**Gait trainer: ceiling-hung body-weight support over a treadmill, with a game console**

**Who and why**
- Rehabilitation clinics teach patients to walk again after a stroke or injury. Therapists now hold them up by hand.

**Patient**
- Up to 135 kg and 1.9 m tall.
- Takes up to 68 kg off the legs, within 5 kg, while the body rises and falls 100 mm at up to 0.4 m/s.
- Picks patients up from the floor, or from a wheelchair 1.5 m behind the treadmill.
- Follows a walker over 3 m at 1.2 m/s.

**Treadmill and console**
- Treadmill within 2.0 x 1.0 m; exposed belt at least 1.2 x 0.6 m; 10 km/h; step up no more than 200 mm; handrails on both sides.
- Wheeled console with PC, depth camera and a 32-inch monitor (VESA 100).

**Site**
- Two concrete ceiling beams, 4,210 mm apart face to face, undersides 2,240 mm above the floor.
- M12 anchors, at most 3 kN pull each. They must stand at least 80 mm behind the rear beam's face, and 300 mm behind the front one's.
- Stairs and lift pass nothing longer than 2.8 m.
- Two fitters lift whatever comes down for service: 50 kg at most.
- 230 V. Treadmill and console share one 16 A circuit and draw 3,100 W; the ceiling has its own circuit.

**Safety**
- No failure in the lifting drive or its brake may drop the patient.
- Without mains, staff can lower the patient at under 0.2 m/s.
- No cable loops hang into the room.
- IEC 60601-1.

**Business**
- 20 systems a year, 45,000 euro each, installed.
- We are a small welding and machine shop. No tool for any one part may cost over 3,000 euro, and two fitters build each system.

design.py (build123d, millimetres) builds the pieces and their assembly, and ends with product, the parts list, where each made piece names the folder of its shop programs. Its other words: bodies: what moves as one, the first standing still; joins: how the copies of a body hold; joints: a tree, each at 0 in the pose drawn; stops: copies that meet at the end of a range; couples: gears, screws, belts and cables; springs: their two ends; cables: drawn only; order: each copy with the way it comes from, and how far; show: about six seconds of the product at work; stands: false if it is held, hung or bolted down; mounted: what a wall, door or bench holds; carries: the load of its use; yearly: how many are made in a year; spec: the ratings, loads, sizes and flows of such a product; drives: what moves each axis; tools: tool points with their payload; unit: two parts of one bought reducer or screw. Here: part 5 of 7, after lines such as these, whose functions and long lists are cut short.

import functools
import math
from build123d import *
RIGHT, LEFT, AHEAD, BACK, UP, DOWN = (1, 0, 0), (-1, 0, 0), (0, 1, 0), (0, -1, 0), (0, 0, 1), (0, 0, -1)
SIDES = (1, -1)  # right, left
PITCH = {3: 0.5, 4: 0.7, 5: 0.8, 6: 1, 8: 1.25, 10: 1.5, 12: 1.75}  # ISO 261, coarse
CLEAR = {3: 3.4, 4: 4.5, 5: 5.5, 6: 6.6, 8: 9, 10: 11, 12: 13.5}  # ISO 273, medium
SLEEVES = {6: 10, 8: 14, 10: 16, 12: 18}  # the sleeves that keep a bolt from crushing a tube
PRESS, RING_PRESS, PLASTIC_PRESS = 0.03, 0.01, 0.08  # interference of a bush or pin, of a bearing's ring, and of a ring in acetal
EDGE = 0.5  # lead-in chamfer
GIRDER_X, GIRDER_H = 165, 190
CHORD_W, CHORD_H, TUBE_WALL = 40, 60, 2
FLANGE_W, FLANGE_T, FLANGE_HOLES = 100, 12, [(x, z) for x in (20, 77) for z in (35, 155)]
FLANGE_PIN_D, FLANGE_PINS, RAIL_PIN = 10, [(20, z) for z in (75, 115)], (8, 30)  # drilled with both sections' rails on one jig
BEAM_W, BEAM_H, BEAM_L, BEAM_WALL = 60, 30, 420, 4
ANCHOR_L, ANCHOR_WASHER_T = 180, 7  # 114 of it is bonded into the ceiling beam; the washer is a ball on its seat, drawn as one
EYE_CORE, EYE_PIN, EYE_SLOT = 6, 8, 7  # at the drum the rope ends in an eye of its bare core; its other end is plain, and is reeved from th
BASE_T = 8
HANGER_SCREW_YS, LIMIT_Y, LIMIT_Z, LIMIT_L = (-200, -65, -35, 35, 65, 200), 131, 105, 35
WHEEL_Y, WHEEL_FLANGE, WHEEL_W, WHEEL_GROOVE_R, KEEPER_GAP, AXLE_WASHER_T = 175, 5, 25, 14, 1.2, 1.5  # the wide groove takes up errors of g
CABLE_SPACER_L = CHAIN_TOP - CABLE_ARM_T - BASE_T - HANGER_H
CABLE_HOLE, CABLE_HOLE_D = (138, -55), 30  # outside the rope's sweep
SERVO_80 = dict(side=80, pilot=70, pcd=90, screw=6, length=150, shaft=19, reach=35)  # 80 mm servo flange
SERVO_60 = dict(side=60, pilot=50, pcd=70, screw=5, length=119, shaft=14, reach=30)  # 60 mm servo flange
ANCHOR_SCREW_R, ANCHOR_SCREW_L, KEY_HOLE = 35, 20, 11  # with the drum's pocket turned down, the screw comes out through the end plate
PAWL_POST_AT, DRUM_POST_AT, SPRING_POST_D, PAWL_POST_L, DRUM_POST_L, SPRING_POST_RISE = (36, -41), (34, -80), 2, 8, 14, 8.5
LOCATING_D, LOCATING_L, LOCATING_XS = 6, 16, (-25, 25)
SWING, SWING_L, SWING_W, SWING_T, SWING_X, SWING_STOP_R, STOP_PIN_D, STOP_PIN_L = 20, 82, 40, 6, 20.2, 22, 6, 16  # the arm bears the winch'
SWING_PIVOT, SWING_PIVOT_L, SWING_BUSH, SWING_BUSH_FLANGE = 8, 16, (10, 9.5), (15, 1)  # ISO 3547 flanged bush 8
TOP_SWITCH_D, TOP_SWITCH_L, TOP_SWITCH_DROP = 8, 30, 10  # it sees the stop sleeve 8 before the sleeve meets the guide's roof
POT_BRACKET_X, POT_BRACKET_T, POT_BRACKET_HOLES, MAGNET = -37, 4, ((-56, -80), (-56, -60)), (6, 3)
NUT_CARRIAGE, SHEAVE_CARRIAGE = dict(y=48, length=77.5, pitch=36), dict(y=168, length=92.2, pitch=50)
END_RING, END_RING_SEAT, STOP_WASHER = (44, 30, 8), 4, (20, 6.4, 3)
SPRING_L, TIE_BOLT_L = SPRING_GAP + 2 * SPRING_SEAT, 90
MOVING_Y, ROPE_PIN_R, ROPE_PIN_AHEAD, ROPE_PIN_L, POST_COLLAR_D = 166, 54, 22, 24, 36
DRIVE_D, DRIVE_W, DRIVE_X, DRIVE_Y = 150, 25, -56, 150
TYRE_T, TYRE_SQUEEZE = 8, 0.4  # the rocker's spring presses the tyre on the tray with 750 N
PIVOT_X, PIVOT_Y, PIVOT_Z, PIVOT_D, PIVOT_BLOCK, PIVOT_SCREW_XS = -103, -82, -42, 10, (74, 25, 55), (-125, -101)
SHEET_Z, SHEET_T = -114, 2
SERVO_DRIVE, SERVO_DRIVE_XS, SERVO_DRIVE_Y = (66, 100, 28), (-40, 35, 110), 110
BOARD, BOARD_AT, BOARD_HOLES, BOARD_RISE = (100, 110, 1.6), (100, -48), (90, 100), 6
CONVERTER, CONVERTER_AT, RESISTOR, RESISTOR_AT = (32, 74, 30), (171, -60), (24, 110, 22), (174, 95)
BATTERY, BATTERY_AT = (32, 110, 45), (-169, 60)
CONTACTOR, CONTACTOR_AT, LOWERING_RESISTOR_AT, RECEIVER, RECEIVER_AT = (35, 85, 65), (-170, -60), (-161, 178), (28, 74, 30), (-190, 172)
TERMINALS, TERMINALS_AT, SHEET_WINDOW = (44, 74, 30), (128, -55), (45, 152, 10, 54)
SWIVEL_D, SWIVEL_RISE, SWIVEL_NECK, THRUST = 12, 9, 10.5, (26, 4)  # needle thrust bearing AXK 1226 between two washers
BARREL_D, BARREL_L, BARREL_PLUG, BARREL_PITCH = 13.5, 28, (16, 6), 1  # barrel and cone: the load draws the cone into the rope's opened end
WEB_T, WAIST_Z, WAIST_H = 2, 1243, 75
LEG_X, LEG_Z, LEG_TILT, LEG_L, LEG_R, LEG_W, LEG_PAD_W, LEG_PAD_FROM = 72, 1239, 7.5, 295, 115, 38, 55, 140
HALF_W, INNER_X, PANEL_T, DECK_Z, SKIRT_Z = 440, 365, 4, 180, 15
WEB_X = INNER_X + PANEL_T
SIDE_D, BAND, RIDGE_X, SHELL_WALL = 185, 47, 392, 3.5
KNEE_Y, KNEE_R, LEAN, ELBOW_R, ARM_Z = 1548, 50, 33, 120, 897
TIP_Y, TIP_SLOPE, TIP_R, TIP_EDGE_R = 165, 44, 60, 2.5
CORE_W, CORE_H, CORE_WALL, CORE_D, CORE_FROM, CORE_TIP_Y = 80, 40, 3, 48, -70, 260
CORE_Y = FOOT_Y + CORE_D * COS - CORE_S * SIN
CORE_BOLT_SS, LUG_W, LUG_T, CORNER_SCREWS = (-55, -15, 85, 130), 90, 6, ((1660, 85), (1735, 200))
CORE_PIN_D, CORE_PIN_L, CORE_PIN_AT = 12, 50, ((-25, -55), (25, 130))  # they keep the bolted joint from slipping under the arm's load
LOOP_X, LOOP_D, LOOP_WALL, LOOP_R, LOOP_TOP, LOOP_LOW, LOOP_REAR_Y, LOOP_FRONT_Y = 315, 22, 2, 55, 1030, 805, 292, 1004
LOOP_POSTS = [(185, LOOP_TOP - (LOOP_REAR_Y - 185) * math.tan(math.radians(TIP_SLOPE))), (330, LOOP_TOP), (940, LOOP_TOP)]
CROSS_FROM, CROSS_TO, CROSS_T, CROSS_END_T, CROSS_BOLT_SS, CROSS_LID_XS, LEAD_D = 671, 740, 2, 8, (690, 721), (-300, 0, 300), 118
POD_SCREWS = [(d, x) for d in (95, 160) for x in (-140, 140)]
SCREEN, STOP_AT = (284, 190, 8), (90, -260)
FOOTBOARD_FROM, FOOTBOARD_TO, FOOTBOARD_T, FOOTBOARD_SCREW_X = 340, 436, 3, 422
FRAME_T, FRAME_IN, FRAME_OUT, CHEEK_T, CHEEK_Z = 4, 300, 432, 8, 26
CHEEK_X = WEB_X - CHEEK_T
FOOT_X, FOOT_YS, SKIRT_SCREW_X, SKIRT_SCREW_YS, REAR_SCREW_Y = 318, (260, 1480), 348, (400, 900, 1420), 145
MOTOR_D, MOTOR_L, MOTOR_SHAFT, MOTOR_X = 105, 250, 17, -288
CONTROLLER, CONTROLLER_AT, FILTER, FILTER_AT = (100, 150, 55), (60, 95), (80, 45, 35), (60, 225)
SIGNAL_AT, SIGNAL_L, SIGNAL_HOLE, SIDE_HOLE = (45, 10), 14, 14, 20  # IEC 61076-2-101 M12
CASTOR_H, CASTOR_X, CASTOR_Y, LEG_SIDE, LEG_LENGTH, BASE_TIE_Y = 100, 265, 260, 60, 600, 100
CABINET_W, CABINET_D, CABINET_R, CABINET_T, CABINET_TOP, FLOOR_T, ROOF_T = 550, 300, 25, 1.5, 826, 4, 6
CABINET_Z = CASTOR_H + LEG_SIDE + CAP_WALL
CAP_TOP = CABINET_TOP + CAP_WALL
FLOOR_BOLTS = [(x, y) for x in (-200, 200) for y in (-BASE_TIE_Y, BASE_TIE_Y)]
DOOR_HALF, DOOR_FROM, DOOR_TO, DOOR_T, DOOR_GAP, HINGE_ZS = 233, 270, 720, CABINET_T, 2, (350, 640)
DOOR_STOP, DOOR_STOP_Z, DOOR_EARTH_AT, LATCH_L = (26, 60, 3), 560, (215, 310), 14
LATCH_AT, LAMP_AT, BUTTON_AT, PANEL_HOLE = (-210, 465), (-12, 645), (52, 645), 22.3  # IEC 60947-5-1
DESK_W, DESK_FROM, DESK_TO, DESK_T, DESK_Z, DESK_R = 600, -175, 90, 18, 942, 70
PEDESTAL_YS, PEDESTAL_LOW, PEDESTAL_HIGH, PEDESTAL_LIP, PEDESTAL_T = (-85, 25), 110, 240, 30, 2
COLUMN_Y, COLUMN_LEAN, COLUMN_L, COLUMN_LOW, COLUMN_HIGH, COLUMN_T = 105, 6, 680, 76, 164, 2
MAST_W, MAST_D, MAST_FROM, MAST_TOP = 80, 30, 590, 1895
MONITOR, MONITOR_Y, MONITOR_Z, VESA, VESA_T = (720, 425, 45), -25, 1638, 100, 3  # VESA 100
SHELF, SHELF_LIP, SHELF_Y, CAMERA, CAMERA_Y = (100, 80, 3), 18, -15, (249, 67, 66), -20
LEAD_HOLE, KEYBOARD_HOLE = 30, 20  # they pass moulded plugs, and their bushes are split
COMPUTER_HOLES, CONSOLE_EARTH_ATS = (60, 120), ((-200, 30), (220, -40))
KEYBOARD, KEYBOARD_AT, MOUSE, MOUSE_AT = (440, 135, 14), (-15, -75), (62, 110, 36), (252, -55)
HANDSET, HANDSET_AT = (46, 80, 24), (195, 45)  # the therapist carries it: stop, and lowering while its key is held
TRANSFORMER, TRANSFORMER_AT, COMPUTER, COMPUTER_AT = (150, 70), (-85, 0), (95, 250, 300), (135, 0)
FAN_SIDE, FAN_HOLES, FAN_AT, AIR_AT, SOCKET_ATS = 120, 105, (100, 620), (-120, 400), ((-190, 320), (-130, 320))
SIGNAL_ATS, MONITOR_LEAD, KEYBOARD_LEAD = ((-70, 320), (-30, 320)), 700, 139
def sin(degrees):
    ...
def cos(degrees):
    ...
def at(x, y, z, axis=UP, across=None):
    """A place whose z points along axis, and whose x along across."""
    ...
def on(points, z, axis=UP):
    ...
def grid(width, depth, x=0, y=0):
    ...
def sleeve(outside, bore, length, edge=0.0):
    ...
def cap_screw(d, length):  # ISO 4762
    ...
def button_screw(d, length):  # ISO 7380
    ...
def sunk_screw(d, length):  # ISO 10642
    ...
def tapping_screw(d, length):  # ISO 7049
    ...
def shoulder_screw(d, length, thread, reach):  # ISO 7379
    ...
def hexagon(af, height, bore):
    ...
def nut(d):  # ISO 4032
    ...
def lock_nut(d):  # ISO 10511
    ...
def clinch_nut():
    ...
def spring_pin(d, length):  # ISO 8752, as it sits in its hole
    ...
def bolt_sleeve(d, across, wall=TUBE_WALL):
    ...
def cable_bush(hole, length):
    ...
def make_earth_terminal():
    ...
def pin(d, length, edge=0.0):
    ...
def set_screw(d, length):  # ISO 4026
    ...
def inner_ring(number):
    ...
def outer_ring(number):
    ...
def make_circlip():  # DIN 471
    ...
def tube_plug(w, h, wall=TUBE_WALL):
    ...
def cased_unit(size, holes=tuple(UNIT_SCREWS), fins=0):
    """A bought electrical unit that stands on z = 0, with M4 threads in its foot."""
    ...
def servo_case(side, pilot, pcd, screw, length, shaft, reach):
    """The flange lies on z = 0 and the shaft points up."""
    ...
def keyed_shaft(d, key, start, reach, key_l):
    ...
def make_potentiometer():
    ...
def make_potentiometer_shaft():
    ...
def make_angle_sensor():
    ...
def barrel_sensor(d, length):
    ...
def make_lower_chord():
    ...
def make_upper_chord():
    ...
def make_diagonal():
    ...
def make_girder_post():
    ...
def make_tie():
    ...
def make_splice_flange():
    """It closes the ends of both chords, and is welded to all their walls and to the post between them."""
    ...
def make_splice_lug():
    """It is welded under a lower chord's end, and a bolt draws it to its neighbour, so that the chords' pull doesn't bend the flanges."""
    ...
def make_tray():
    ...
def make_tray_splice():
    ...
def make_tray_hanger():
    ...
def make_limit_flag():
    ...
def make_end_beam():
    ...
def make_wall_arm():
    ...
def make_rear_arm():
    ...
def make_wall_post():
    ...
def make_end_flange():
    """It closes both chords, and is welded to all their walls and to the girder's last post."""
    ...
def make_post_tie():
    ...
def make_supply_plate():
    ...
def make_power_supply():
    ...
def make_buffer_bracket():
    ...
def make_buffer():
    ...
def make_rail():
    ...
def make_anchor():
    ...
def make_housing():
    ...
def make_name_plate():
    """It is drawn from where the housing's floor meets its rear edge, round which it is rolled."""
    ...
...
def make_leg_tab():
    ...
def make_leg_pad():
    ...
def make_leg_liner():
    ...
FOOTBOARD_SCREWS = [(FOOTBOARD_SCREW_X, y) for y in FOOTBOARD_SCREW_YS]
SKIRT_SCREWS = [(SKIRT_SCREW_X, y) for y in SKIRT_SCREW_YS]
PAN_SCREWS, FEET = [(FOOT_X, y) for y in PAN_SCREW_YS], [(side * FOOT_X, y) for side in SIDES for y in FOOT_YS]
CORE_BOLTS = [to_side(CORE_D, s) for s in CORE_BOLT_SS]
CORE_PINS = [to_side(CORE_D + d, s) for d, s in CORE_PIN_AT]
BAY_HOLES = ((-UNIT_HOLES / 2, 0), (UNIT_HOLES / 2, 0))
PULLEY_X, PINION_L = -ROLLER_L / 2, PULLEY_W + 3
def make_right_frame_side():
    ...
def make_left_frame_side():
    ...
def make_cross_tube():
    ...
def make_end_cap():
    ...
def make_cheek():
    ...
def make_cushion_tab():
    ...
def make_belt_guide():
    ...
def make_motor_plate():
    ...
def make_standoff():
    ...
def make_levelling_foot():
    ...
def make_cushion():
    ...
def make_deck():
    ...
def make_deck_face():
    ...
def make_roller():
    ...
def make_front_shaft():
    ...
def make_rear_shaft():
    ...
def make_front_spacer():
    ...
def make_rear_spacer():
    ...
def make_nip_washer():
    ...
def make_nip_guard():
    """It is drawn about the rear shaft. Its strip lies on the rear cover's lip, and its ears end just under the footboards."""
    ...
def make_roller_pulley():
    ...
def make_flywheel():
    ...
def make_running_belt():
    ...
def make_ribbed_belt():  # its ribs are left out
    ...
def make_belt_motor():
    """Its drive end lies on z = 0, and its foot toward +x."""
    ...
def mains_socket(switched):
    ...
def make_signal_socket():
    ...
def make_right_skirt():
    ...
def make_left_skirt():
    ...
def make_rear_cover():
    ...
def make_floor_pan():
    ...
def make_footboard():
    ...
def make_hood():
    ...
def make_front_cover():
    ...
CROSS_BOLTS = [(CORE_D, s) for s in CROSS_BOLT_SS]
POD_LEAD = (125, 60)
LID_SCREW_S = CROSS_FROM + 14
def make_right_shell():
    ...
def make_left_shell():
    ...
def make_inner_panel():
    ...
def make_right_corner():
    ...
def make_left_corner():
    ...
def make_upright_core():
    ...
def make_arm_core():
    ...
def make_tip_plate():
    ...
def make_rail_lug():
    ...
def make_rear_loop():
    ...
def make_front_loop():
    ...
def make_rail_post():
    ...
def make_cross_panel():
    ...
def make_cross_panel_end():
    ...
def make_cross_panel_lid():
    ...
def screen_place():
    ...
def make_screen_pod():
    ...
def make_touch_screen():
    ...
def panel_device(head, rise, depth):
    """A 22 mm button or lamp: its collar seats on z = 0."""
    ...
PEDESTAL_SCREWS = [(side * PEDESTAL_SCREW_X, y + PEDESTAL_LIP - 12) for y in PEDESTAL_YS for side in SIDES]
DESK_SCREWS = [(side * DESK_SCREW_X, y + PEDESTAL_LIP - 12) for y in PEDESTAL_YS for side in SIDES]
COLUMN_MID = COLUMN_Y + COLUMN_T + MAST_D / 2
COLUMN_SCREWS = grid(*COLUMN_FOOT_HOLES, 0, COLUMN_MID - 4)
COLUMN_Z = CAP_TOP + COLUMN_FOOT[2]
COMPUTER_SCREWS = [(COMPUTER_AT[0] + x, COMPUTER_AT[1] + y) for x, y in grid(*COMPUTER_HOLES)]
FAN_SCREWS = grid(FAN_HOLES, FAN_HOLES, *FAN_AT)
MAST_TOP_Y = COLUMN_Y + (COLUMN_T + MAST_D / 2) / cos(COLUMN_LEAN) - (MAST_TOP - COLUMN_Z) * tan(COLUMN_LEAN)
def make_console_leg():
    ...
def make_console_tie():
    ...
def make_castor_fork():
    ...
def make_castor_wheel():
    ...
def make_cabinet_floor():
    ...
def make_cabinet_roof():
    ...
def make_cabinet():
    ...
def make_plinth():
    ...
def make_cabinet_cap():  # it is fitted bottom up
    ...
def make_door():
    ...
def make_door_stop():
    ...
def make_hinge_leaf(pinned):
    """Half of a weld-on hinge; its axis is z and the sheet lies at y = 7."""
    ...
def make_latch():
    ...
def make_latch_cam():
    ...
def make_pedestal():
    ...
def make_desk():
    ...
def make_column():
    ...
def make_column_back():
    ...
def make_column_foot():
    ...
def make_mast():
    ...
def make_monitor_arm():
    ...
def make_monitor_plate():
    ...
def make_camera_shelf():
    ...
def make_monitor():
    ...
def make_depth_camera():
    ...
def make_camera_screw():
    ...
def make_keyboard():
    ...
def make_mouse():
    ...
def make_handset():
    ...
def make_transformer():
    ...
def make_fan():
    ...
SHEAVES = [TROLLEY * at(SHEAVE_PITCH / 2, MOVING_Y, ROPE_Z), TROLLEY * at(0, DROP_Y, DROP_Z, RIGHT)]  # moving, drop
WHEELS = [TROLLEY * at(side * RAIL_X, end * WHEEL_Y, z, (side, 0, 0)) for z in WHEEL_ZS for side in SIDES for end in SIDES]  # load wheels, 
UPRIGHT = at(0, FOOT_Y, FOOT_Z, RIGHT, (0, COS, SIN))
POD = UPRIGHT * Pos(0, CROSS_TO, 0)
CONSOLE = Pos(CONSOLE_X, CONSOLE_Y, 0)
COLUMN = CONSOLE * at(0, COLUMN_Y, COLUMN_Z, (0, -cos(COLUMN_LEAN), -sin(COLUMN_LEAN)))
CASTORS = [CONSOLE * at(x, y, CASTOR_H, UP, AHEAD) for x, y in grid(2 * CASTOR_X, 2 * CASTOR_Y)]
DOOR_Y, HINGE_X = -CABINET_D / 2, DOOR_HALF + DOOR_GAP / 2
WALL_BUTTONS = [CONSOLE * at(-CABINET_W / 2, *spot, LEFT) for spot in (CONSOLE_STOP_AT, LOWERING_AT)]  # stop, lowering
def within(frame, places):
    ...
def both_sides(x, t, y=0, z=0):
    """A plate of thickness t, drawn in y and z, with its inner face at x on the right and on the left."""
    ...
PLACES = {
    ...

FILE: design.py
    "Skirt screw": [at(side * x, y, SKIRT_Z, DOWN) for side in SIDES for x, y in [*SKIRT_SCREWS, (SKIRT_SCREW_X, REAR_SCREW_Y)]],
    "Floor pan": [at(0, 0, SKIRT_Z)],
    "Floor pan screw": [at(side * x, y, SKIRT_Z, DOWN) for side in SIDES for x, y in PAN_SCREWS],
    "Footboard": [at(0, 0, DECK_Z - FOOTBOARD_T), at(0, 0, DECK_Z, DOWN, LEFT)],
    "Footboard screw": [at(side * x, y, DECK_Z) for side in SIDES for x, y in FOOTBOARD_SCREWS],
    # Treadmill: uprights, arms and rails
    "Upright core": [UPRIGHT * at(CORE_D, CORE_FROM, side * (WEB_X + CORE_H / 2), AHEAD) for side in SIDES],
    "Core sleeve": [UPRIGHT * at(CORE_D, s, x, DOWN) for x in (WEB_X, -WEB_X - CORE_H) for s in CORE_BOLT_SS + CROSS_BOLT_SS],
    "Panel spacer": [UPRIGHT * at(d, s, side * WEB_X, (0, 0, -side)) for side in SIDES for d, s in CROSS_BOLTS],
    "Arm core": [at(side * (WEB_X + CORE_H / 2), CORE_Y, ARM_Z + CORE_D, BACK, UP) for side in SIDES],
    "Tip plate": both_sides(WEB_X, LUG_T),
    "Rail lug": both_sides(WEB_X, LUG_T, *LOOP_POSTS[2]),
    "Core bolt": [at(side * (WEB_X + CORE_H), y, z, (side, 0, 0)) for side in SIDES for y, z in CORE_BOLTS],
    "Core pin": [at(side * CHEEK_X, y, z, (side, 0, 0)) for side in SIDES for y, z in CORE_PINS],
    "Inner panel": both_sides(INNER_X, PANEL_T),
    "Rear loop": both_sides(LOOP_X, 0),
    "Front loop": both_sides(LOOP_X, 0),
    "Rail post": [at(side * LOOP_X, y, z, (side, 0, 0), (0, cos(slope), sin(slope))) for side in SIDES for (y, z), slope in zip(LOOP_POSTS, (TIP_SLOPE, 0, 0))],
    "Loop screw": [at(side * (LOOP_X - LOOP_D / 2), y, z, (-side, 0, 0)) for side in SIDES for y, z in LOOP_POSTS],
    "Rail post screw": [at(side * (WEB_X + LUG_T), y, z, (side, 0, 0)) for side in SIDES for y, z in LOOP_POSTS],
    "Right shell": [UPRIGHT * at(0, 0, WEB_X)],
    "Left shell": [UPRIGHT * at(0, 0, -WEB_X)],
    "Right corner": [at(WEB_X, KNEE_Y, DECK_Z + KNEE_R, RIGHT)],
    "Left corner": [at(-WEB_X, KNEE_Y, DECK_Z + KNEE_R, RIGHT)],
    "Corner screw": [at(side * CHEEK_X, y, z, (-side, 0, 0)) for side in SIDES for y, z in CORNER_SCREWS],
    "Cross panel": [UPRIGHT],
    "Cross panel end": [UPRIGHT * at(0, 0, x) for x in (INNER_X - CROSS_END_T, -INNER_X)],
    "Cross panel bolt": [UPRIGHT * at(d, s, side * (WEB_X + CORE_H), (0, 0, side)) for side in SIDES for d, s in CROSS_BOLTS],
    "Cross panel lid": [UPRIGHT],
    "Lid nut": [UPRIGHT * at(SIDE_D - 2 * CROSS_T, LID_SCREW_S, x, LEFT) for x in CROSS_LID_XS],
    "Lid screw": [UPRIGHT * at(SIDE_D, LID_SCREW_S, x, RIGHT) for x in CROSS_LID_XS],
    "Screen pod": [POD],
    "Pod screw": [POD * at(d, -CROSS_T, x, BACK) for d, x in POD_SCREWS],
    "Touch screen": [POD * screen_place()],
    "Stop button": [POD * at(STOP_AT[0], 0, STOP_AT[1], AHEAD), WALL_BUTTONS[0]],
    "Lowering button": WALL_BUTTONS[1:],
    "Ring nut": [POD * at(STOP_AT[0], -CROSS_T, STOP_AT[1], BACK)] + [CONSOLE * at(x, DOOR_Y + DOOR_T, z, AHEAD) for x, z in (LAMP_AT, BUTTON_AT, LATCH_AT)]
                + [button * at(0, 0, -CABINET_T, DOWN) for button in WALL_BUTTONS],

    # Console
    "Console leg": [CONSOLE * at(side * CASTOR_X, -LEG_LENGTH / 2, CASTOR_H + LEG_SIDE / 2, AHEAD) for side in SIDES],
    "Console tie": [CONSOLE * at(LEG_SIDE / 2 - CASTOR_X, end * BASE_TIE_Y, CASTOR_H + LEG_SIDE - CHORD_W / 2, RIGHT) for end in SIDES],
    "Castor fork": CASTORS,
    "Castor wheel": [castor * at(28, -12.5, 37.5 - CASTOR_H, AHEAD) for castor in CASTORS],
    "Castor nut": [castor * at(0, 0, TUBE_WALL) for castor in CASTORS],
    "Leg plug": [CONSOLE * at(side * CASTOR_X, end * LEG_LENGTH / 2, CASTOR_H + LEG_SIDE / 2, (0, end, 0)) for end in SIDES for side in SIDES],
    "Tie sleeve": within(CONSOLE, on(FLOOR_BOLTS, CASTOR_H + LEG_SIDE)),
    "Plinth": [CONSOLE * at(0, 0, CASTOR_H + LEG_SIDE)],
    "Cabinet": [CONSOLE],
    "Cabinet floor": [CONSOLE * at(0, 0, CABINET_Z)],
    "Cabinet roof": [CONSOLE * at(0, 0, CABINET_TOP - ROOF_T)],
    "Floor bolt": within(CONSOLE, on(FLOOR_BOLTS, CABINET_Z + FLOOR_T)),
    "Floor nut": within(CONSOLE, on(FLOOR_BOLTS, CASTOR_H + LEG_SIDE - CHORD_W, DOWN)),
    "Transformer": [CONSOLE * at(*TRANSFORMER_AT, CABINET_Z + FLOOR_T)],
    "Transformer screw": [CONSOLE * at(*TRANSFORMER_AT, CABINET_Z, DOWN)],
    "Computer": [CONSOLE * at(*COMPUTER_AT, CABINET_Z + FLOOR_T)],
    "Computer screw": within(CONSOLE, on(COMPUTER_SCREWS, CABINET_Z, DOWN)),
    "Fan": [CONSOLE * at(FAN_AT[0], CABINET_D / 2 - CABINET_T, FAN_AT[1], BACK)],
    "Fan screw": [CONSOLE * at(x, CABINET_D / 2, z, AHEAD) for x, z in FAN_SCREWS],
    "Mains outlet": [CONSOLE * at(SOCKET_ATS[1][0], CABINET_D / 2, SOCKET_ATS[1][1], AHEAD)],
    "Door": [CONSOLE * at(0, DOOR_Y + DOOR_T, 0, BACK)],
    "Door stop": [CONSOLE * at(-HINGE_X, DOOR_Y + CABINET_T, DOOR_STOP_Z, AHEAD)],
    "Hinge pin leaf": [CONSOLE * at(HINGE_X, DOOR_Y - 7, z) for z in HINGE_ZS],
    "Hinge socket leaf": [CONSOLE * at(HINGE_X, DOOR_Y - 7, z) for z in HINGE_ZS],
    "Latch": [CONSOLE * at(LATCH_AT[0], DOOR_Y, LATCH_AT[1], BACK)],
    "Latch cam": [CONSOLE * at(LATCH_AT[0], DOOR_Y, LATCH_AT[1], BACK)],
    "Lamp": [CONSOLE * at(LAMP_AT[0], DOOR_Y, LAMP_AT[1], BACK)],
    "Power button": [CONSOLE * at(BUTTON_AT[0], DOOR_Y, BUTTON_AT[1], BACK)],
    "Cabinet cap": [CONSOLE * at(0, 0, CAP_TOP, DOWN, LEFT)],
    "Pedestal": [CONSOLE * at(0, y, CAP_TOP) for y in PEDESTAL_YS],
    "Pedestal screw": within(CONSOLE, on(PEDESTAL_SCREWS, CAP_TOP + PEDESTAL_T)),
    "Desk": [CONSOLE * at(0, 0, DESK_Z)],
    "Desk screw": within(CONSOLE, on(DESK_SCREWS, DESK_Z - PEDESTAL_T, DOWN)),
    "Column foot": [CONSOLE * at(0, 0, CAP_TOP)],
    "Column screw": within(CONSOLE, on(COLUMN_SCREWS, COLUMN_Z)),
    "Column": [COLUMN],
    "Column back": [COLUMN * at(0, 0, -MAST_D - 2 * COLUMN_T)],
    "Mast": [COLUMN * at(0, MAST_FROM, -COLUMN_T - MAST_D / 2, AHEAD, DOWN)],
    "Monitor arm": [CONSOLE * at(0, MONITOR_Y + VESA_T, MONITOR_Z, AHEAD, UP)],
    "Monitor plate": [CONSOLE * at(0, MONITOR_Y + VESA_T, MONITOR_Z, BACK)],
    "Camera shelf": [CONSOLE * at(0, MAST_TOP_Y + SHELF_Y, MAST_TOP)],
    "Short bush": [POD * at(POD_LEAD[0], 0, POD_LEAD[1], AHEAD)],
    "Keyboard bush": [COLUMN * at(0, KEYBOARD_LEAD, 0)],
    "Console bush": [CONSOLE * at(0, COLUMN_MID, CABINET_TOP - ROOF_T, DOWN), COLUMN * at(0, MONITOR_LEAD, -COLUMN_T)],
    "Monitor": [CONSOLE * at(0, MONITOR_Y, MONITOR_Z, BACK)],
    "Monitor screw": [CONSOLE * at(x, MONITOR_Y + VESA_T, z, AHEAD) for x, z in grid(VESA, VESA, 0, MONITOR_Z)],
    "Depth camera": [CONSOLE * at(0, MAST_TOP_Y + SHELF_Y + CAMERA_Y, MAST_TOP + SHELF[2])],
    "Camera screw": [CONSOLE * at(0, MAST_TOP_Y + SHELF_Y + CAMERA_Y, MAST_TOP, DOWN)],
    "Keyboard": [CONSOLE * at(*KEYBOARD_AT, DESK_Z + DESK_T)],
    "Mouse": [CONSOLE * at(*MOUSE_AT, DESK_Z + DESK_T)],
    "Handset": [CONSOLE * at(*HANDSET_AT, DESK_Z + DESK_T)],
}


def copies(name, piece):
    return [place * piece for place in PLACES[name]]


if __name__ == "__main__":
    assembly = Compound(children=[
        *copies("Lower chord", make_lower_chord()),  # Lower chord
        *copies("Upper chord", make_upper_chord()),  # Upper chord
        *copies("Diagonal", make_diagonal()),  # Diagonal
        *copies("Girder post", make_girder_post()),  # Girder post
        *copies("Tie", make_tie()),  # Tie
        *copies("Splice flange", make_splice_flange()),  # Splice flange
        *copies("Splice lug", make_splice_lug()),  # Splice lug
        *copies("Tray hanger", make_tray_hanger()),  # Tray hanger
        *copies("Tray", make_tray()),  # Tray
        *copies("Limit flag", make_limit_flag()),  # Limit flag
        *copies("End beam", make_end_beam()),  # End beam
        *copies("Wall arm", make_wall_arm()),  # Wall arm
        *copies("Rear arm", make_rear_arm()),  # Rear arm
        *copies("Wall post", make_wall_post()),  # Wall post
        *copies("End flange", make_end_flange()),  # End flange
        *copies("Post tie", make_post_tie()),  # Post tie
        *copies("Supply plate", make_supply_plate()),  # Supply plate
        *copies("Rail", make_rail()),  # Rail
        *copies("Rail bolt", cap_screw(6, 55)),  # Rail bolt
        *copies("Rail sleeve", bolt_sleeve(6, CHORD_W)),  # Rail sleeve
        *copies("Rail nut", lock_nut(6)),  # Rail nut
        *copies("Tray hanger screw", cap_screw(6, 16)),  # Tray hanger screw
        *copies("Beam sleeve", bolt_sleeve(10, BEAM_H, BEAM_WALL)),  # Beam sleeve
        *copies("Buffer bracket", make_buffer_bracket()),  # Buffer bracket
        *copies("Bracket bolt", cap_screw(10, 50)),  # Bracket bolt
        *copies("Bracket nut", lock_nut(10)),  # Bracket nut
        *copies("Buffer", make_buffer()),  # Buffer
        *copies("Buffer nut", lock_nut(8)),  # Buffer nut
        *copies("Splice bolt", cap_screw(12, 45)),  # Splice bolt
        *copies("Splice nut", lock_nut(12)),  # Splice nut
        *copies("Splice lug bolt", cap_screw(12, 140)),  # Splice lug bolt
        *copies("Splice lug nut", lock_nut(12)),  # Splice lug nut
        *copies("Splice pin", spring_pin(FLANGE_PIN_D, 2 * FLANGE_T)),  # Splice pin
        *copies("Rail pin", pin(*RAIL_PIN, EDGE)),  # Rail pin
        *copies("Tray splice", make_tray_splice()),  # Tray splice
        *copies("Tray screw", button_screw(6, 10)),  # Tray screw
        *copies("Anchor sleeve", bolt_sleeve(12, BEAM_H, BEAM_WALL)),  # Anchor sleeve
        *copies("Anchor", make_anchor()),  # Anchor
        *copies("Anchor washer", sleeve(24, 13, ANCHOR_WASHER_T)),  # Anchor washer
        *copies("Anchor nut", lock_nut(12)),  # Anchor nut
        *copies("Beam plug", tube_plug(BEAM_W, BEAM_H, BEAM_WALL)),  # Beam plug
        *copies("Arm plug", tube_plug(BEAM_W, BEAM_H, BEAM_WALL)),  # Arm plug
        *copies("Power supply", make_power_supply()),  # Power supply
        *copies("Supply screw", cap_screw(4, 8)),  # Supply screw
        *copies("Base plate", make_base_plate()),  # Base plate
        *copies("Hanger", make_hanger()),  # Hanger
        *copies("Hanger screw", sunk_screw(6, 20)),  # Hanger screw
        *copies("Track wheel", make_track_wheel()),  # Track wheel
        *copies("Keeper wheel", make_keeper_wheel()),  # Keeper wheel
        *copies("Wheel bearing inner ring", inner_ring(6201)),  # Wheel bearing inner ring
        *copies("Wheel bearing outer ring", outer_ring(6201)),  # Wheel bearing outer ring
        *copies("Wheel spacer", make_wheel_spacer()),  # Wheel spacer
        *copies("Axle washer", sleeve(18, 13, AXLE_WASHER_T)),  # Axle washer
        *copies("Wheel axle", cap_screw(12, 45)),  # Wheel axle
        *copies("Limit switch", barrel_sensor(12, LIMIT_L)),  # Limit switch
        *copies("Switch nut", hexagon(18, 6, 12)),  # Switch nut
        *copies("Cable arm", make_cable_arm()),  # Cable arm
        *copies("Cable arm spacer", sleeve(12, CLEAR[5], CABLE_SPACER_L)),  # Cable arm spacer
        *copies("Cable arm screw", cap_screw(5, 25)),  # Cable arm screw
        *copies("Cable clip", make_cable_clip()),  # Cable clip
        *copies("Cable clip screw", button_screw(5, 25)),  # Cable clip screw
        *copies("Cable clip nut", lock_nut(5)),  # Cable clip nut
        *copies("Chain end", make_chain_end()),  # Chain end
        *copies("Chain end screw", button_screw(4, 8)),  # Chain end screw
        *copies("Base plate bush", cable_bush(CABLE_HOLE_D, BASE_T)),  # Base plate bush
        *copies("Housing bracket", make_housing_bracket()),  # Housing bracket
        *copies("Housing bracket screw", cap_screw(4, 12)),  # Housing bracket screw
        *copies("Housing", make_housing()),  # Housing
        *copies("Name plate", make_name_plate()),  # Name plate
        *copies("Housing screw", button_screw(4, 8)),  # Housing screw
        *copies("Gear housing", make_gear_housing()),  # Gear housing
        *copies("Hub bearing inner ring", inner_ring(6811)),  # Hub bearing inner ring
        *copies("Hub bearing outer ring", outer_ring(6811)),  # Hub bearing outer ring
        *copies("Drum", make_drum()),  # Drum
        *copies("Wound rope", make_wound_rope()),  # Wound rope
        *copies("Rope clamp screw", set_screw(EYE_PIN, ANCHOR_SCREW_L)),  # Rope clamp screw
        *copies("Pawl", make_pawl()),  # Pawl
        *copies("Pawl pin", make_pawl_pin()),  # Pawl pin
        *copies("Pawl post", spring_pin(SPRING_POST_D, PAWL_POST_L)),  # Pawl post
        *copies("Drum post", spring_pin(SPRING_POST_D, DRUM_POST_L)),  # Drum post
        *copies("Pawl spring", make_pawl_spring()),  # Pawl spring
        *copies("Flexspline", make_flexspline()),  # Flexspline
        *copies("Clamp ring", make_clamp_ring()),  # Clamp ring
        *copies("Flexspline screw", cap_screw(8, 25)),  # Flexspline screw
        *copies("Circular spline", make_circular_spline()),  # Circular spline
        *copies("Spline screw", cap_screw(5, 25)),  # Spline screw
        *copies("Wave generator", make_wave_generator()),  # Wave generator
        *copies("Generator screw", set_screw(4, 6)),  # Generator screw
        *copies("Motor flange", make_motor_flange()),  # Motor flange
        *copies("Motor flange screw", cap_screw(6, 20)),  # Motor flange screw
        *copies("Winch motor", servo_case(**SERVO_80)),  # Winch motor
        *copies("Winch motor shaft", keyed_shaft(SERVO_80["shaft"], 6, -20, SERVO_80["reach"], 25)),  # Winch motor shaft
        *copies("Winch motor screw", cap_screw(6, 16)),  # Winch motor screw
        *copies("Keeper rod", make_keeper_rod()),  # Keeper rod
        *copies("Keeper roller", make_keeper_roller()),  # Keeper roller
        *copies("End plate", make_end_plate()),  # End plate
        *copies("Catch ring", make_catch_ring()),  # Catch ring
        *copies("Catch ring screw", sunk_screw(5, 20)),  # Catch ring screw
        *copies("End bearing inner ring", inner_ring(6204)),  # End bearing inner ring
        *copies("End bearing outer ring", outer_ring(6204)),  # End bearing outer ring
        *copies("Height sensor", make_potentiometer()),  # Height sensor
        *copies("Height sensor shaft", make_potentiometer_shaft()),  # Height sensor shaft
        *copies("Winch screw", cap_screw(6, 20)),  # Winch screw
        *copies("Locating pin", spring_pin(LOCATING_D, LOCATING_L)),  # Locating pin
        *copies("Rope guard", make_rope_guard()),  # Rope guard
        *copies("Rope guard screw", cap_screw(4, 16)),  # Rope guard screw
        *copies("Fork cheek", make_fork_cheek()),  # Fork cheek
        *copies("Fork screw", cap_screw(5, 20)),  # Fork screw
        *copies("Sheave", make_sheave()),  # Sheave
        *copies("Sheave bearing inner ring", inner_ring(6202)),  # Sheave bearing inner ring
        *copies("Sheave bearing outer ring", outer_ring(6202)),  # Sheave bearing outer ring
        *copies("Sheave spacer", make_sheave_spacer()),  # Sheave spacer
        *copies("Load pin", make_load_pin()),  # Load pin
        *copies("Load pin screw", cap_screw(4, 8)),  # Load pin screw
        *copies("Circlip", make_circlip()),  # Circlip
        *copies("Stop pin", spring_pin(STOP_PIN_D, STOP_PIN_L)),  # Stop pin
        *copies("Arm bush", make_arm_bush()),  # Arm bush
        *copies("Angle arm", make_angle_arm()),  # Angle arm
        *copies("Rope guide", make_rope_guide()),  # Rope guide
        *copies("Top switch", barrel_sensor(TOP_SWITCH_D, TOP_SWITCH_L)),  # Top switch
        *copies("Top switch nut", hexagon(13, 4, TOP_SWITCH_D)),  # Top switch nut
        *copies("Arm pivot", pin(SWING_PIVOT, SWING_PIVOT_L, EDGE)),  # Arm pivot
        *copies("Angle magnet", pin(*MAGNET)),  # Angle magnet
        *copies("Sensor bracket", make_sensor_bracket()),  # Sensor bracket
        *copies("Sensor bracket screw", cap_screw(4, 12)),  # Sensor bracket screw
        *copies("Angle sensor", make_angle_sensor()),  # Angle sensor
        *copies("Rear block", make_rear_block()),  # Rear block
        *copies("Block screw", cap_screw(8, 25)),  # Block screw
        *copies("Stage rail", make_stage_rail()),  # Stage rail
        *copies("Stage rail screw", cap_screw(5, 16)),  # Stage rail screw
        *copies("Nut carriage", carriage(NUT_CARRIAGE)),  # Nut carriage
        *copies("Sheave carriage", carriage(SHEAVE_CARRIAGE)),  # Sheave carriage
        *copies("Fixed bearing inner ring", inner_ring(7001)),  # Fixed bearing inner ring
        *copies("Fixed bearing outer ring", outer_ring(7001)),  # Fixed bearing outer ring
        *copies("Bearing cover", make_bearing_cover()),  # Bearing cover
        *copies("Bearing cover screw", sunk_screw(4, 12)),  # Bearing cover screw
        *copies("Ball screw", make_ball_screw()),  # Ball screw
        *copies("Screw lock nut", make_screw_lock_nut()),  # Screw lock nut
        *copies("Ball nut", make_ball_nut()),  # Ball nut
        *copies("Ball nut screw", cap_screw(5, 20)),  # Ball nut screw
        *copies("Stop washer", sleeve(*STOP_WASHER)),  # Stop washer
        *copies("Stop washer screw", button_screw(6, 16)),  # Stop washer screw
        *copies("Nut plate", make_nut_plate()),  # Nut plate
        *copies("Nut arm", make_nut_arm()),  # Nut arm
        *copies("Nut arm screw", cap_screw(6, 30)),  # Nut arm screw
        *copies("Nut carriage screw", cap_screw(5, 30)),  # Nut carriage screw
        *copies("Sheave plate", make_sheave_plate()),  # Sheave plate
        *copies("Stage spring", make_stage_spring()),  # Stage spring
        *copies("Tie bolt", shoulder_screw(8, TIE_BOLT_L, 6, 11)),  # Tie bolt
        *copies("Sheave shelf", make_sheave_shelf()),  # Sheave shelf
        *copies("Rope pin", spring_pin(STOP_PIN_D, ROPE_PIN_L)),  # Rope pin
        *copies("Shelf screw", sunk_screw(8, 20)),  # Shelf screw
        *copies("Sheave carriage screw", sunk_screw(5, 14)),  # Sheave carriage screw
        *copies("Sheave post", make_sheave_post()),  # Sheave post
        *copies("Post washer", sleeve(24, 8.4, 2)),  # Post washer
        *copies("Post screw", button_screw(8, 16)),  # Post screw
        *copies("Spring scale", make_scale()),  # Spring scale
        *copies("Scale screw", cap_screw(3, 10)),  # Scale screw
        *copies("Read head", make_read_head()),  # Read head
        *copies("Read head screw", cap_screw(3, 16)),  # Read head screw
        *copies("Coupling", make_coupling()),  # Coupling
        *copies("Coupling screw", set_screw(5, 8)),  # Coupling screw
        *copies("End ring", sleeve(END_RING[0] + PLASTIC_PRESS, *END_RING[1:])),  # End ring
        *copies("Stage motor", servo_case(**SERVO_60)),  # Stage motor
        *copies("Stage motor shaft", keyed_shaft(SERVO_60["shaft"], 5, -20, SERVO_60["reach"], 18)),  # Stage motor shaft
        *copies("Stage motor screw", cap_screw(5, 20)),  # Stage motor screw
        *copies("Pivot block", make_pivot_block()),  # Pivot block
        *copies("Pivot block screw", cap_screw(6, 20)),  # Pivot block screw
        *copies("Rocker", make_rocker()),  # Rocker
        *copies("Rocker tube", make_rocker_tube()),  # Rocker tube
        *copies("Rocker pin", pin(PIVOT_D, 90)),  # Rocker pin
        *copies("Rocker pin screw", set_screw(5, 8)),  # Rocker pin screw
        *copies("Travel motor", make_gearmotor()),  # Travel motor
        *copies("Travel motor shaft", make_gearmotor_shaft()),  # Travel motor shaft
        *copies("Travel motor screw", cap_screw(5, 14)),  # Travel motor screw
        *copies("Drive wheel", make_drive_wheel()),  # Drive wheel
        *copies("Drive tyre", sleeve(DRIVE_D, DRIVE_D - 2 * TYRE_T, DRIVE_W, 1)),  # Drive tyre
        *copies("Drive wheel washer", sleeve(20, 5.3, 1.5)),  # Drive wheel washer
        *copies("Drive wheel screw", button_screw(5, 12)),  # Drive wheel screw
        *copies("Rocker spring", make_rocker_spring()),  # Rocker spring
        *copies("Spring washer", sleeve(24, 8.4, 2)),  # Spring washer
        *copies("Preload screw", cap_screw(8, 120)),  # Preload screw
        *copies("Preload nut", hexagon(13, 4, 8)),  # Preload nut
        *copies("Converter", cased_unit(CONVERTER)),  # Converter
        *copies("Braking resistor", cased_unit(RESISTOR, fins=3)),  # Braking resistor
        *copies("Battery", cased_unit(BATTERY)),  # Battery
        *copies("Brake contactor", cased_unit(CONTACTOR)),  # Brake contactor
        *copies("Lowering resistor", cased_unit(RESISTOR, fins=3)),  # Lowering resistor
        *copies("Receiver", cased_unit(RECEIVER)),  # Receiver
        *copies("Unit screw", cap_screw(4, 16)),  # Unit screw
        *copies("Tray post", make_tray_post()),  # Tray post
        *copies("Tray post screw", cap_screw(5, 16)),  # Tray post screw
        *copies("Electronics tray", make_electronics_tray()),  # Electronics tray
        *copies("Electronics tray screw", button_screw(5, 10)),  # Electronics tray screw
        *copies("Servo drive", cased_unit(SERVO_DRIVE, fins=6)),  # Servo drive
        *copies("Terminal box", cased_unit(TERMINALS)),  # Terminal box
        *copies("Servo drive screw", button_screw(4, 8)),  # Servo drive screw
        *copies("Board standoff", sleeve(4.2, 3, SHEET_T + BOARD_RISE)),  # Board standoff
        *copies("Controller board", make_controller_board()),  # Controller board
        *copies("Board screw", cap_screw(3, 6)),  # Board screw
        *copies("Swivel pin", make_swivel_pin()),  # Swivel pin
        *copies("Rope tail", make_rope_tail()),  # Rope tail
        *copies("Rope cone", make_rope_cone()),  # Rope cone
        *copies("Barrel plug", set_screw(*BARREL_PLUG)),  # Barrel plug
        *copies("Stop sleeve", make_stop_sleeve()),  # Stop sleeve
        *copies("Thrust shaft washer", sleeve(THRUST[0] - 0.2, SWIVEL_D, THRUST[1] / 2)),  # Thrust shaft washer
        *copies("Thrust housing washer", sleeve(THRUST[0], SWIVEL_D + 1, THRUST[1] / 2)),  # Thrust housing washer
        *copies("Spreader bar", make_spreader_bar()),  # Spreader bar
        *copies("Keeper screw", button_screw(4, 25)),  # Keeper screw
        *copies("Riser strap", make_riser_strap()),  # Riser strap
        *copies("Torso belt", make_torso_belt()),  # Torso belt
        *copies("Belt tongue", make_belt_tongue()),  # Belt tongue
        *copies("Waist strap", make_waist_strap()),  # Waist strap
        *copies("Chest pad", make_chest_pad()),  # Chest pad
        *copies("Buckle", side_buckle(WAIST_H)),  # Buckle
        *copies("Leg strap", make_leg_strap()),  # Leg strap
        *copies("Leg tab", make_leg_tab()),  # Leg tab
        *copies("Leg buckle", side_buckle(LEG_W)),  # Leg buckle
        *copies("Leg pad", make_leg_pad()),  # Leg pad
        *copies("Leg liner", make_leg_liner()),  # Leg liner
        *copies("Right frame side", make_right_frame_side()),  # Right frame side
        *copies("Left frame side", make_left_frame_side()),  # Left frame side
        *copies("Cross tube", make_cross_tube()),  # Cross tube
        *copies("End cap", make_end_cap()),  # End cap
        *copies("Cheek", make_cheek()),  # Cheek
        *copies("Cushion tab", make_cushion_tab()),  # Cushion tab
        *copies("Belt guide", make_belt_guide()),  # Belt guide
        *copies("Motor plate", make_motor_plate()),  # Motor plate
        *copies("Foot", make_levelling_foot()),  # Foot
        *copies("Weld nut", hexagon(17, 8, 10)),  # Weld nut
        *copies("Foot nut", hexagon(16, 5, 10)),  # Foot nut
        *copies("Cushion", make_cushion()),  # Cushion
        *copies("Deck", make_deck()),  # Deck
        *copies("Deck face", make_deck_face()),  # Deck face
        *copies("Deck screw", sunk_screw(6, 30)),  # Deck screw
        *copies("Roller", make_roller()),  # Roller
        *copies("Roller bearing inner ring", inner_ring(2205)),  # Roller bearing inner ring
        *copies("Roller bearing outer ring", outer_ring(2205)),  # Roller bearing outer ring
        *copies("Rear shaft", make_rear_shaft()),  # Rear shaft
        *copies("Nip washer", make_nip_washer()),  # Nip washer
        *copies("Nip guard", make_nip_guard()),  # Nip guard
        *copies("Rear spacer", make_rear_spacer()),  # Rear spacer
        *copies("Adjuster", button_screw(8, 90)),  # Adjuster
        *copies("Front shaft", make_front_shaft()),  # Front shaft
        *copies("Front spacer", make_front_spacer()),  # Front spacer
        *copies("Shaft screw", cap_screw(12, 30)),  # Shaft screw
        *copies("Roller pulley", make_roller_pulley()),  # Roller pulley
        *copies("Running belt", make_running_belt()),  # Running belt
        *copies("Belt motor", make_belt_motor()),  # Belt motor
        *copies("Belt motor shaft", keyed_shaft(MOTOR_SHAFT, 5, -30, MOTOR_X - PULLEY_X, 50)),  # Belt motor shaft
        *copies("Flywheel", make_flywheel()),  # Flywheel
        *copies("Flywheel screw", set_screw(6, 10)),  # Flywheel screw
        *copies("Belt motor washer", sleeve(16, 8.4, 1.6)),  # Belt motor washer
        *copies("Belt motor bolt", cap_screw(8, 16)),  # Belt motor bolt
        *copies("Ribbed belt", make_ribbed_belt()),  # Ribbed belt
        *copies("Motor controller", cased_unit(CONTROLLER, BAY_HOLES, 8)),  # Motor controller
        *copies("Mains filter", cased_unit(FILTER, BAY_HOLES)),  # Mains filter
        *copies("Bay screw", cap_screw(4, 12)),  # Bay screw
        *copies("Signal bush", cable_bush(SIGNAL_HOLE, 5)),  # Signal bush
        *copies("Lead bush", cable_bush(SIDE_HOLE, CHEEK_T)),  # Lead bush
        *copies("Standoff", make_standoff()),  # Standoff
        *copies("Hood", make_hood()),  # Hood
        *copies("Front cover", make_front_cover()),  # Front cover
        *copies("Cover screw", button_screw(4, 8)),  # Cover screw
        *copies("Mains inlet", mains_socket(True)),  # Mains inlet
        *copies("Earth terminal", make_earth_terminal()),  # Earth terminal
        *copies("Earth screw", button_screw(4, 6)),  # Earth screw
        *copies("Earth stud", pin(4, 10)),  # Earth stud
        *copies("Earth nut", lock_nut(4)),  # Earth nut
        *copies("Signal socket", make_signal_socket()),  # Signal socket
        *copies("Socket nut", hexagon(18, 6, 12)),  # Socket nut
        *copies("Inlet screw", button_screw(3, 8)),  # Inlet screw
        *copies("Inlet nut", nut(3)),  # Inlet nut
        *copies("Right skirt", make_right_skirt()),  # Right skirt
        *copies("Left skirt", make_left_skirt()),  # Left skirt
        *copies("Rear cover", make_rear_cover()),  # Rear cover
        *copies("Skirt screw", button_screw(4, 6)),  # Skirt screw
        *copies("Floor pan", make_floor_pan()),  # Floor pan
        *copies("Floor pan screw", button_screw(4, 6)),  # Floor pan screw
        *copies("Footboard", make_footboard()),  # Footboard
        *copies("Footboard screw", button_screw(4, 10)),  # Footboard screw
        *copies("Upright core", make_upright_core()),  # Upright core
        *copies("Core sleeve", bolt_sleeve(8, CORE_H, CORE_WALL)),  # Core sleeve
        *copies("Panel spacer", sleeve(SLEEVES[8], CLEAR[8], PANEL_T)),  # Panel spacer
        *copies("Arm core", make_arm_core()),  # Arm core
        *copies("Tip plate", make_tip_plate()),  # Tip plate
        *copies("Rail lug", make_rail_lug()),  # Rail lug
        *copies("Core bolt", cap_screw(8, 50)),  # Core bolt
        *copies("Core pin", spring_pin(CORE_PIN_D, CORE_PIN_L)),  # Core pin
        *copies("Inner panel", make_inner_panel()),  # Inner panel
        *copies("Rear loop", make_rear_loop()),  # Rear loop
        *copies("Front loop", make_front_loop()),  # Front loop
        *copies("Rail post", make_rail_post()),  # Rail post
        *copies("Loop screw", button_screw(6, 35)),  # Loop screw
        *copies("Rail post screw", cap_screw(8, 20)),  # Rail post screw
        *copies("Right shell", make_right_shell()),  # Right shell
        *copies("Left shell", make_left_shell()),  # Left shell
        *copies("Right corner", make_right_corner()),  # Right corner
        *copies("Left corner", make_left_corner()),  # Left corner
        *copies("Corner screw", tapping_screw(4.2, 19)),  # Corner screw
        *copies("Cross panel", make_cross_panel()),  # Cross panel
        *copies("Cross panel end", make_cross_panel_end()),  # Cross panel end
        *copies("Cross panel bolt", cap_screw(8, 55)),  # Cross panel bolt
        *copies("Cross panel lid", make_cross_panel_lid()),  # Cross panel lid
        *copies("Lid nut", clinch_nut()),  # Lid nut
        *copies("Lid screw", button_screw(4, 6)),  # Lid screw
        *copies("Screen pod", make_screen_pod()),  # Screen pod
        *copies("Pod screw", tapping_screw(4.2, 13)),  # Pod screw
        *copies("Touch screen", make_touch_screen()),  # Touch screen
        *copies("Stop button", panel_device(40, 34, 45)),  # Stop button
        *copies("Lowering button", panel_device(24, 12, 45)),  # Lowering button
        *copies("Ring nut", sleeve(29, 22, 6)),  # Ring nut
        *copies("Console leg", make_console_leg()),  # Console leg
        *copies("Console tie", make_console_tie()),  # Console tie
        *copies("Castor fork", make_castor_fork()),  # Castor fork

        *copies("Castor wheel", make_castor_wheel()),  # Castor wheel
        *copies("Castor nut", lock_nut(12)),  # Castor nut
        *copies("Leg plug", tube_plug(LEG_SIDE, LEG_SIDE)),  # Leg plug
        *copies("Tie sleeve", bolt_sleeve(8, CHORD_W)),  # Tie sleeve
        *copies("Plinth", make_plinth()),  # Plinth
        *copies("Cabinet", make_cabinet()),  # Cabinet
        *copies("Cabinet floor", make_cabinet_floor()),  # Cabinet floor
        *copies("Cabinet roof", make_cabinet_roof()),  # Cabinet roof
        *copies("Floor bolt", cap_screw(8, 60)),  # Floor bolt
        *copies("Floor nut", lock_nut(8)),  # Floor nut
        *copies("Transformer", make_transformer()),  # Transformer
        *copies("Transformer screw", cap_screw(8, 20)),  # Transformer screw
        *copies("Computer", cased_unit(COMPUTER, tuple(grid(*COMPUTER_HOLES)))),  # Computer
        *copies("Computer screw", cap_screw(4, 10)),  # Computer screw
        *copies("Fan", make_fan()),  # Fan
        *copies("Fan screw", button_screw(4, 12)),  # Fan screw
        *copies("Mains outlet", mains_socket(False)),  # Mains outlet
        *copies("Door", make_door()),  # Door
        *copies("Door stop", make_door_stop()),  # Door stop
        *copies("Hinge pin leaf", make_hinge_leaf(True)),  # Hinge pin leaf
        *copies("Hinge socket leaf", make_hinge_leaf(False)),  # Hinge socket leaf
        *copies("Latch", make_latch()),  # Latch
        *copies("Latch cam", make_latch_cam()),  # Latch cam
        *copies("Lamp", panel_device(24, 12, 40)),  # Lamp
        *copies("Power button", panel_device(24, 12, 40)),  # Power button
        *copies("Cabinet cap", make_cabinet_cap()),  # Cabinet cap
        *copies("Pedestal", make_pedestal()),  # Pedestal
        *copies("Pedestal screw", button_screw(6, 12)),  # Pedestal screw
        *copies("Desk", make_desk()),  # Desk
        *copies("Desk screw", tapping_screw(4.2, 13)),  # Desk screw
        *copies("Column foot", make_column_foot()),  # Column foot
        *copies("Column screw", cap_screw(6, 16)),  # Column screw
        *copies("Column", make_column()),  # Column
        *copies("Column back", make_column_back()),  # Column back
        *copies("Mast", make_mast()),  # Mast
        *copies("Monitor arm", make_monitor_arm()),  # Monitor arm
        *copies("Monitor plate", make_monitor_plate()),  # Monitor plate
        *copies("Camera shelf", make_camera_shelf()),  # Camera shelf
        *copies("Short bush", cable_bush(SIGNAL_HOLE, 3)),  # Short bush
        *copies("Keyboard bush", cable_bush(KEYBOARD_HOLE, 3)),  # Keyboard bush
        *copies("Console bush", cable_bush(LEAD_HOLE, ROOF_T)),  # Console bush
        *copies("Monitor", make_monitor()),  # Monitor
        *copies("Monitor screw", cap_screw(4, 10)),  # Monitor screw
        *copies("Depth camera", make_depth_camera()),  # Depth camera
        *copies("Camera screw", make_camera_screw()),  # Camera screw
        *copies("Keyboard", make_keyboard()),  # Keyboard
        *copies("Mouse", make_mouse()),  # Mouse
        *copies("Handset", make_handset()),  # Handset
    ])


# ---------------------------------------------------------------- the product

STEEL, STRONG_STEEL, SHEET_STEEL, SHAFT_STEEL, STAINLESS = "mild steel S235", "structural steel S355", "steel DC01", "steel C45", "stainless steel 304"
ALUMINIUM, SHEET_ALUMINIUM = "aluminium 6061-T6", "aluminium 5052-H32"
WHITE, GREY, BLACK, ZINC, ANODISED = "white paint", "grey paint", "black plastic", "zinc steel", "anodised aluminium"


def made(folder, material, finish, **more):
    return {"folder": folder, "material": material, "finish": finish, **more}


def bought(name, material=None, finish=None, grams=None, threads=None, **more):
    entry = {"bought": name, "material": material, "finish": finish, "grams": grams, "threads": threads, **more}
    return {key: value for key, value in entry.items() if value}


def point(place, x=0, y=0, z=0):
    return [round(v, 3) for v in (place * Pos(x, y, z)).position]


def way(place, x=0, y=0, z=1):
    return [round(v, 5) + 0.0 for v in (place * Pos(x, y, z)).position - place.position]


def male(d, start, end, pitch=None):
    return [{"male": True, "d": d, "pitch": pitch or PITCH[d], "from": [0, 0, start], "to": [0, 0, end]}]


def female(d, depth, places, pitch=None):
    return [{"male": False, "d": d, "pitch": pitch or PITCH[d], "from": point(place), "to": point(place, z=-depth)} for place in places]


def each(*names):
    """All copies of these pieces; a name that ends in a number is one copy."""
    return [copy for name in names for copy in ([f"{name}-{k + 1}" for k in range(len(PLACES[name]))] if name in PLACES else [name])]


def share(name, k, of=2):
    """The copies on one side, or in one section of the track."""
    count = len(PLACES[name]) // of
    return each(name)[k * count:(k + 1) * count]


def joined(kind, first, second):
    """Joins the copies of two pieces in order, each of the fewer to its share of the others."""
    a, b = (each(v) if isinstance(v, str) else v for v in (first, second))
    count = max(len(a), len(b))
    return [[a[k * len(a) // count], b[k * len(b) // count], kind] for k in range(count)]


def put(copies, side=None, travel=0):
    step = {"put": each(copies) if isinstance(copies, str) else copies}
    return [{**step, "from": list(side), "travel": travel} if side else step]


def along(copies, travel, sign=1):
    """Steps that bring copies in along their own axes, as screws come."""
    steps = {}
    for copy in each(copies) if isinstance(copies, str) else copies:
        name, _, number = copy.rpartition("-")
        steps.setdefault(tuple(way(PLACES[name][int(number) - 1], z=sign)), []).append(copy)
    return [{"put": group, "from": list(side), "travel": travel} for side, group in steps.items()]


def bearing(name, number, side, travel):
    return put([f"{name} inner ring-{number}", f"{name} outer ring-{number}"], side, travel)


def group(name, steps, side=None, travel=0):
    return [{"group": name, "steps": steps}, *put([f"@{name}"], side, travel)]


def hinge(name, parent, body, place, sign=1, **more):
    return {"name": name, "type": "hinge", "on": parent, "moves": body, "at": point(place), "axis": way(place, z=sign), **more}


def slide(name, parent, body, place, span, **more):
    return {"name": name, "type": "slide", "on": parent, "moves": body, "at": point(place), "axis": list(AHEAD), "range": span, **more}


UP_SLOPE, OUT_SLOPE = way(UPRIGHT, 0, 1, 0), way(UPRIGHT, 1, 0, 0)
DOWN_SLOPE = way(UPRIGHT, 0, -1, 0)
WHEEL_COPIES = each("Track wheel", "Keeper wheel")
SUPPLY_STEPS = [*put("Power supply", UP, 80), *along("Supply screw", 60), *along(["Mains inlet-3", "Signal socket-4"], 60), *along(each("Inlet screw")[6:], 50), *along("Socket nut-4", 220),
                *along("Earth terminal-4", 220), *along("Earth screw-4", 220)]


def section_steps(k):
    outward, inward = (0, SIDES[k], 0), (0, -SIDES[k], 0)
    mine = lambda name: share(name, k)
    return [
        *put(mine("Lower chord")), *put(mine("Girder post"), UP, 100), *put(mine("Diagonal"), UP, 100), *put(mine("Upper chord"), UP, 100), *put(mine("Tie"), UP, 100),
        *put(mine("Splice flange"), inward, 50), *put(mine("Splice lug"), DOWN, 50), *put(mine("End flange"), outward, 50), *put(mine("End beam"), DOWN, 50), *put("Rear arm" if k else "Wall arm", outward, 50),
        *put(mine("Post tie"), outward, 50), *put(mine("Wall post"), UP, 200),
        *(put("Supply plate", UP, 80) + SUPPLY_STEPS if k else []), *put(mine("Rail"), inward, 2050), *along(mine("Rail sleeve"), 40), *along(mine("Rail bolt"), 56), *along(mine("Rail nut"), 15),
        *group(f"tray {k + 1}", put(mine("Tray")) + put(mine("Tray hanger"), UP, 60) + put(mine("Limit flag"), RIGHT, 20))[:1], {"put": [f"@tray {k + 1}"], "path": [[0, inward[1] * (BEAM_W + 5), 0], [0, 0, -GIRDER_H]]},
        *along(mine("Tray hanger screw"), 60),
        *along(mine("Beam sleeve"), 30), *put(mine("Buffer bracket"), outward, 80), *along(mine("Bracket bolt"), 50), *along(mine("Bracket nut"), 15), *along(mine("Buffer"), 20), *along(mine("Buffer nut"), 15),
        *along(mine("Beam plug") + mine("Arm plug"), 20)]


def wheel_steps(n):
    """A keeper is fitted on the bench; a load wheel is dropped on the rail, beside the lifted trolley's hanger."""
    side, keeper = way(WHEELS[n - 1]), n > len(PLACES["Track wheel"])
    wheel = put(WHEEL_COPIES[n - 1]) + bearing("Wheel bearing", n, side, 30) + put(f"Wheel spacer-{n}", way(WHEELS[n - 1], z=-1), 15)
    return group(f"wheel {n}", wheel, side if keeper else UP, 40) + put(f"Axle washer-{n}", side, 12) + put(f"Wheel axle-{n}", side, 50)


def hanger_steps(k):
    return put(f"Hanger-{k + 1}") + [step for n in (5, 6) for step in wheel_steps(n + 2 * k)]


def sheave_steps(n):
    return put(f"Sheave-{n}") + bearing("Sheave bearing", n, way(SHEAVES[n - 1]), 20)


def roller_steps(k, name):
    return [*put(f"Roller-{k + 1}"), *(put("Roller pulley", LEFT, 30) if k else []), *bearing("Roller bearing", 2 * k + 1, RIGHT, 25),
            *(put("Front shaft", LEFT, 750) if k else []), *bearing("Roller bearing", 2 * k + 2, LEFT, 25),
            *([] if k else along("Nip washer", 10) + put("Nip guard", BACK, 60)), *along(f"{name} spacer", 20)]


def side_steps(k):
    inward, mine = (-SIDES[k], 0, 0), lambda name: share(name, k)
    loop = put(mine("Rear loop")) + put(mine("Front loop"), AHEAD, 50) + put(mine("Rail post"), (SIDES[k], 0, 0), 30) + along(mine("Loop screw"), 40)
    return [*put(mine("Upright core")), *put(mine("Arm core"), BACK, 100), *put(mine("Tip plate"), inward, 30), *put(mine("Rail lug"), UP, 30),
            *along(mine("Core sleeve"), 40), *put(mine("Inner panel"), inward, 30), *along(mine("Panel spacer"), 10),
            *group(f"loop rail {k + 1}", loop, inward, 30), *along(mine("Rail post screw"), 30)]


DRUM_STEPS = [
    *put("Drum"), {"put": each("Wound rope"), "in_place": "wound"}, *along("Rope clamp screw", 15), *along("Drum post", 10),
    *[step for n in (1, 2) for step in group(f"pawl {n}", put(f"Pawl-{n}") + along(f"Pawl post-{n}", 10), RIGHT, 20)], *along("Pawl pin", 25),
    *bearing("End bearing", 1, RIGHT, 20), *along("Pawl spring", 10)]  # the bearing is pressed on by its inner ring, while the drum stands on its hub
WINCH_STEPS = [
    *put("Gear housing"), *bearing("Hub bearing", 1, RIGHT, 20), *group("drum", DRUM_STEPS, RIGHT, 30),
    *put("Flexspline", LEFT, 50), *put("Clamp ring", LEFT, 50), *along("Flexspline screw", 60), *put("Circular spline", LEFT, 30), *along("Spline screw", 35),
    *group("winch motor", put(each("Winch motor", "Winch motor shaft")) + put("Motor flange", RIGHT, 45) + along("Winch motor screw", 20) + put("Wave generator", RIGHT, 30)
           + along("Generator screw", 55), LEFT, 40),
    *along("Motor flange screw", 25), *put("Keeper rod", RIGHT, 170), *put("Keeper roller", RIGHT, 170),
    *group("end plate", put("End plate") + put("Catch ring", LEFT, 20) + along("Catch ring screw", 25), RIGHT, 25),
    *put(each("Height sensor", "Height sensor shaft"), RIGHT, 25)]
SHELF_STEPS = [*put("Sheave shelf"), *put("Rope pin", UP, 15), *put("Sheave post", UP, 15), *along("Post washer", 10), *along("Post screw", 20)]
SLIDE_STEPS = [
    *group("shelf", SHELF_STEPS), *put("Sheave carriage", UP, 20), *along("Sheave carriage screw", 20), *put("Sheave plate", DOWN, 20), *along("Shelf screw", 25),
    *group("moving sheave", sheave_steps(1), UP, 25), *put("Circlip-1", UP, 5), *put("Read head", DOWN, 15), *along("Read head screw", 20), *put("Stage spring", BACK, 20)]
NUT_PLATE_STEPS = [
    *put("Nut plate"), *put("End ring", BACK, 10), *put(each("Ball screw", "Ball nut"), AHEAD, 100), *along("Ball nut screw", 25),
    *put("Nut arm", BACK, 20), *along("Nut arm screw", 35), *put("Nut carriage", UP, 20), *along("Nut carriage screw", 35), *put("Spring scale", DOWN, 15), *along("Scale screw", 15),
    *group("sheave plate", SLIDE_STEPS, AHEAD, 90), *along("Tie bolt", 110)]
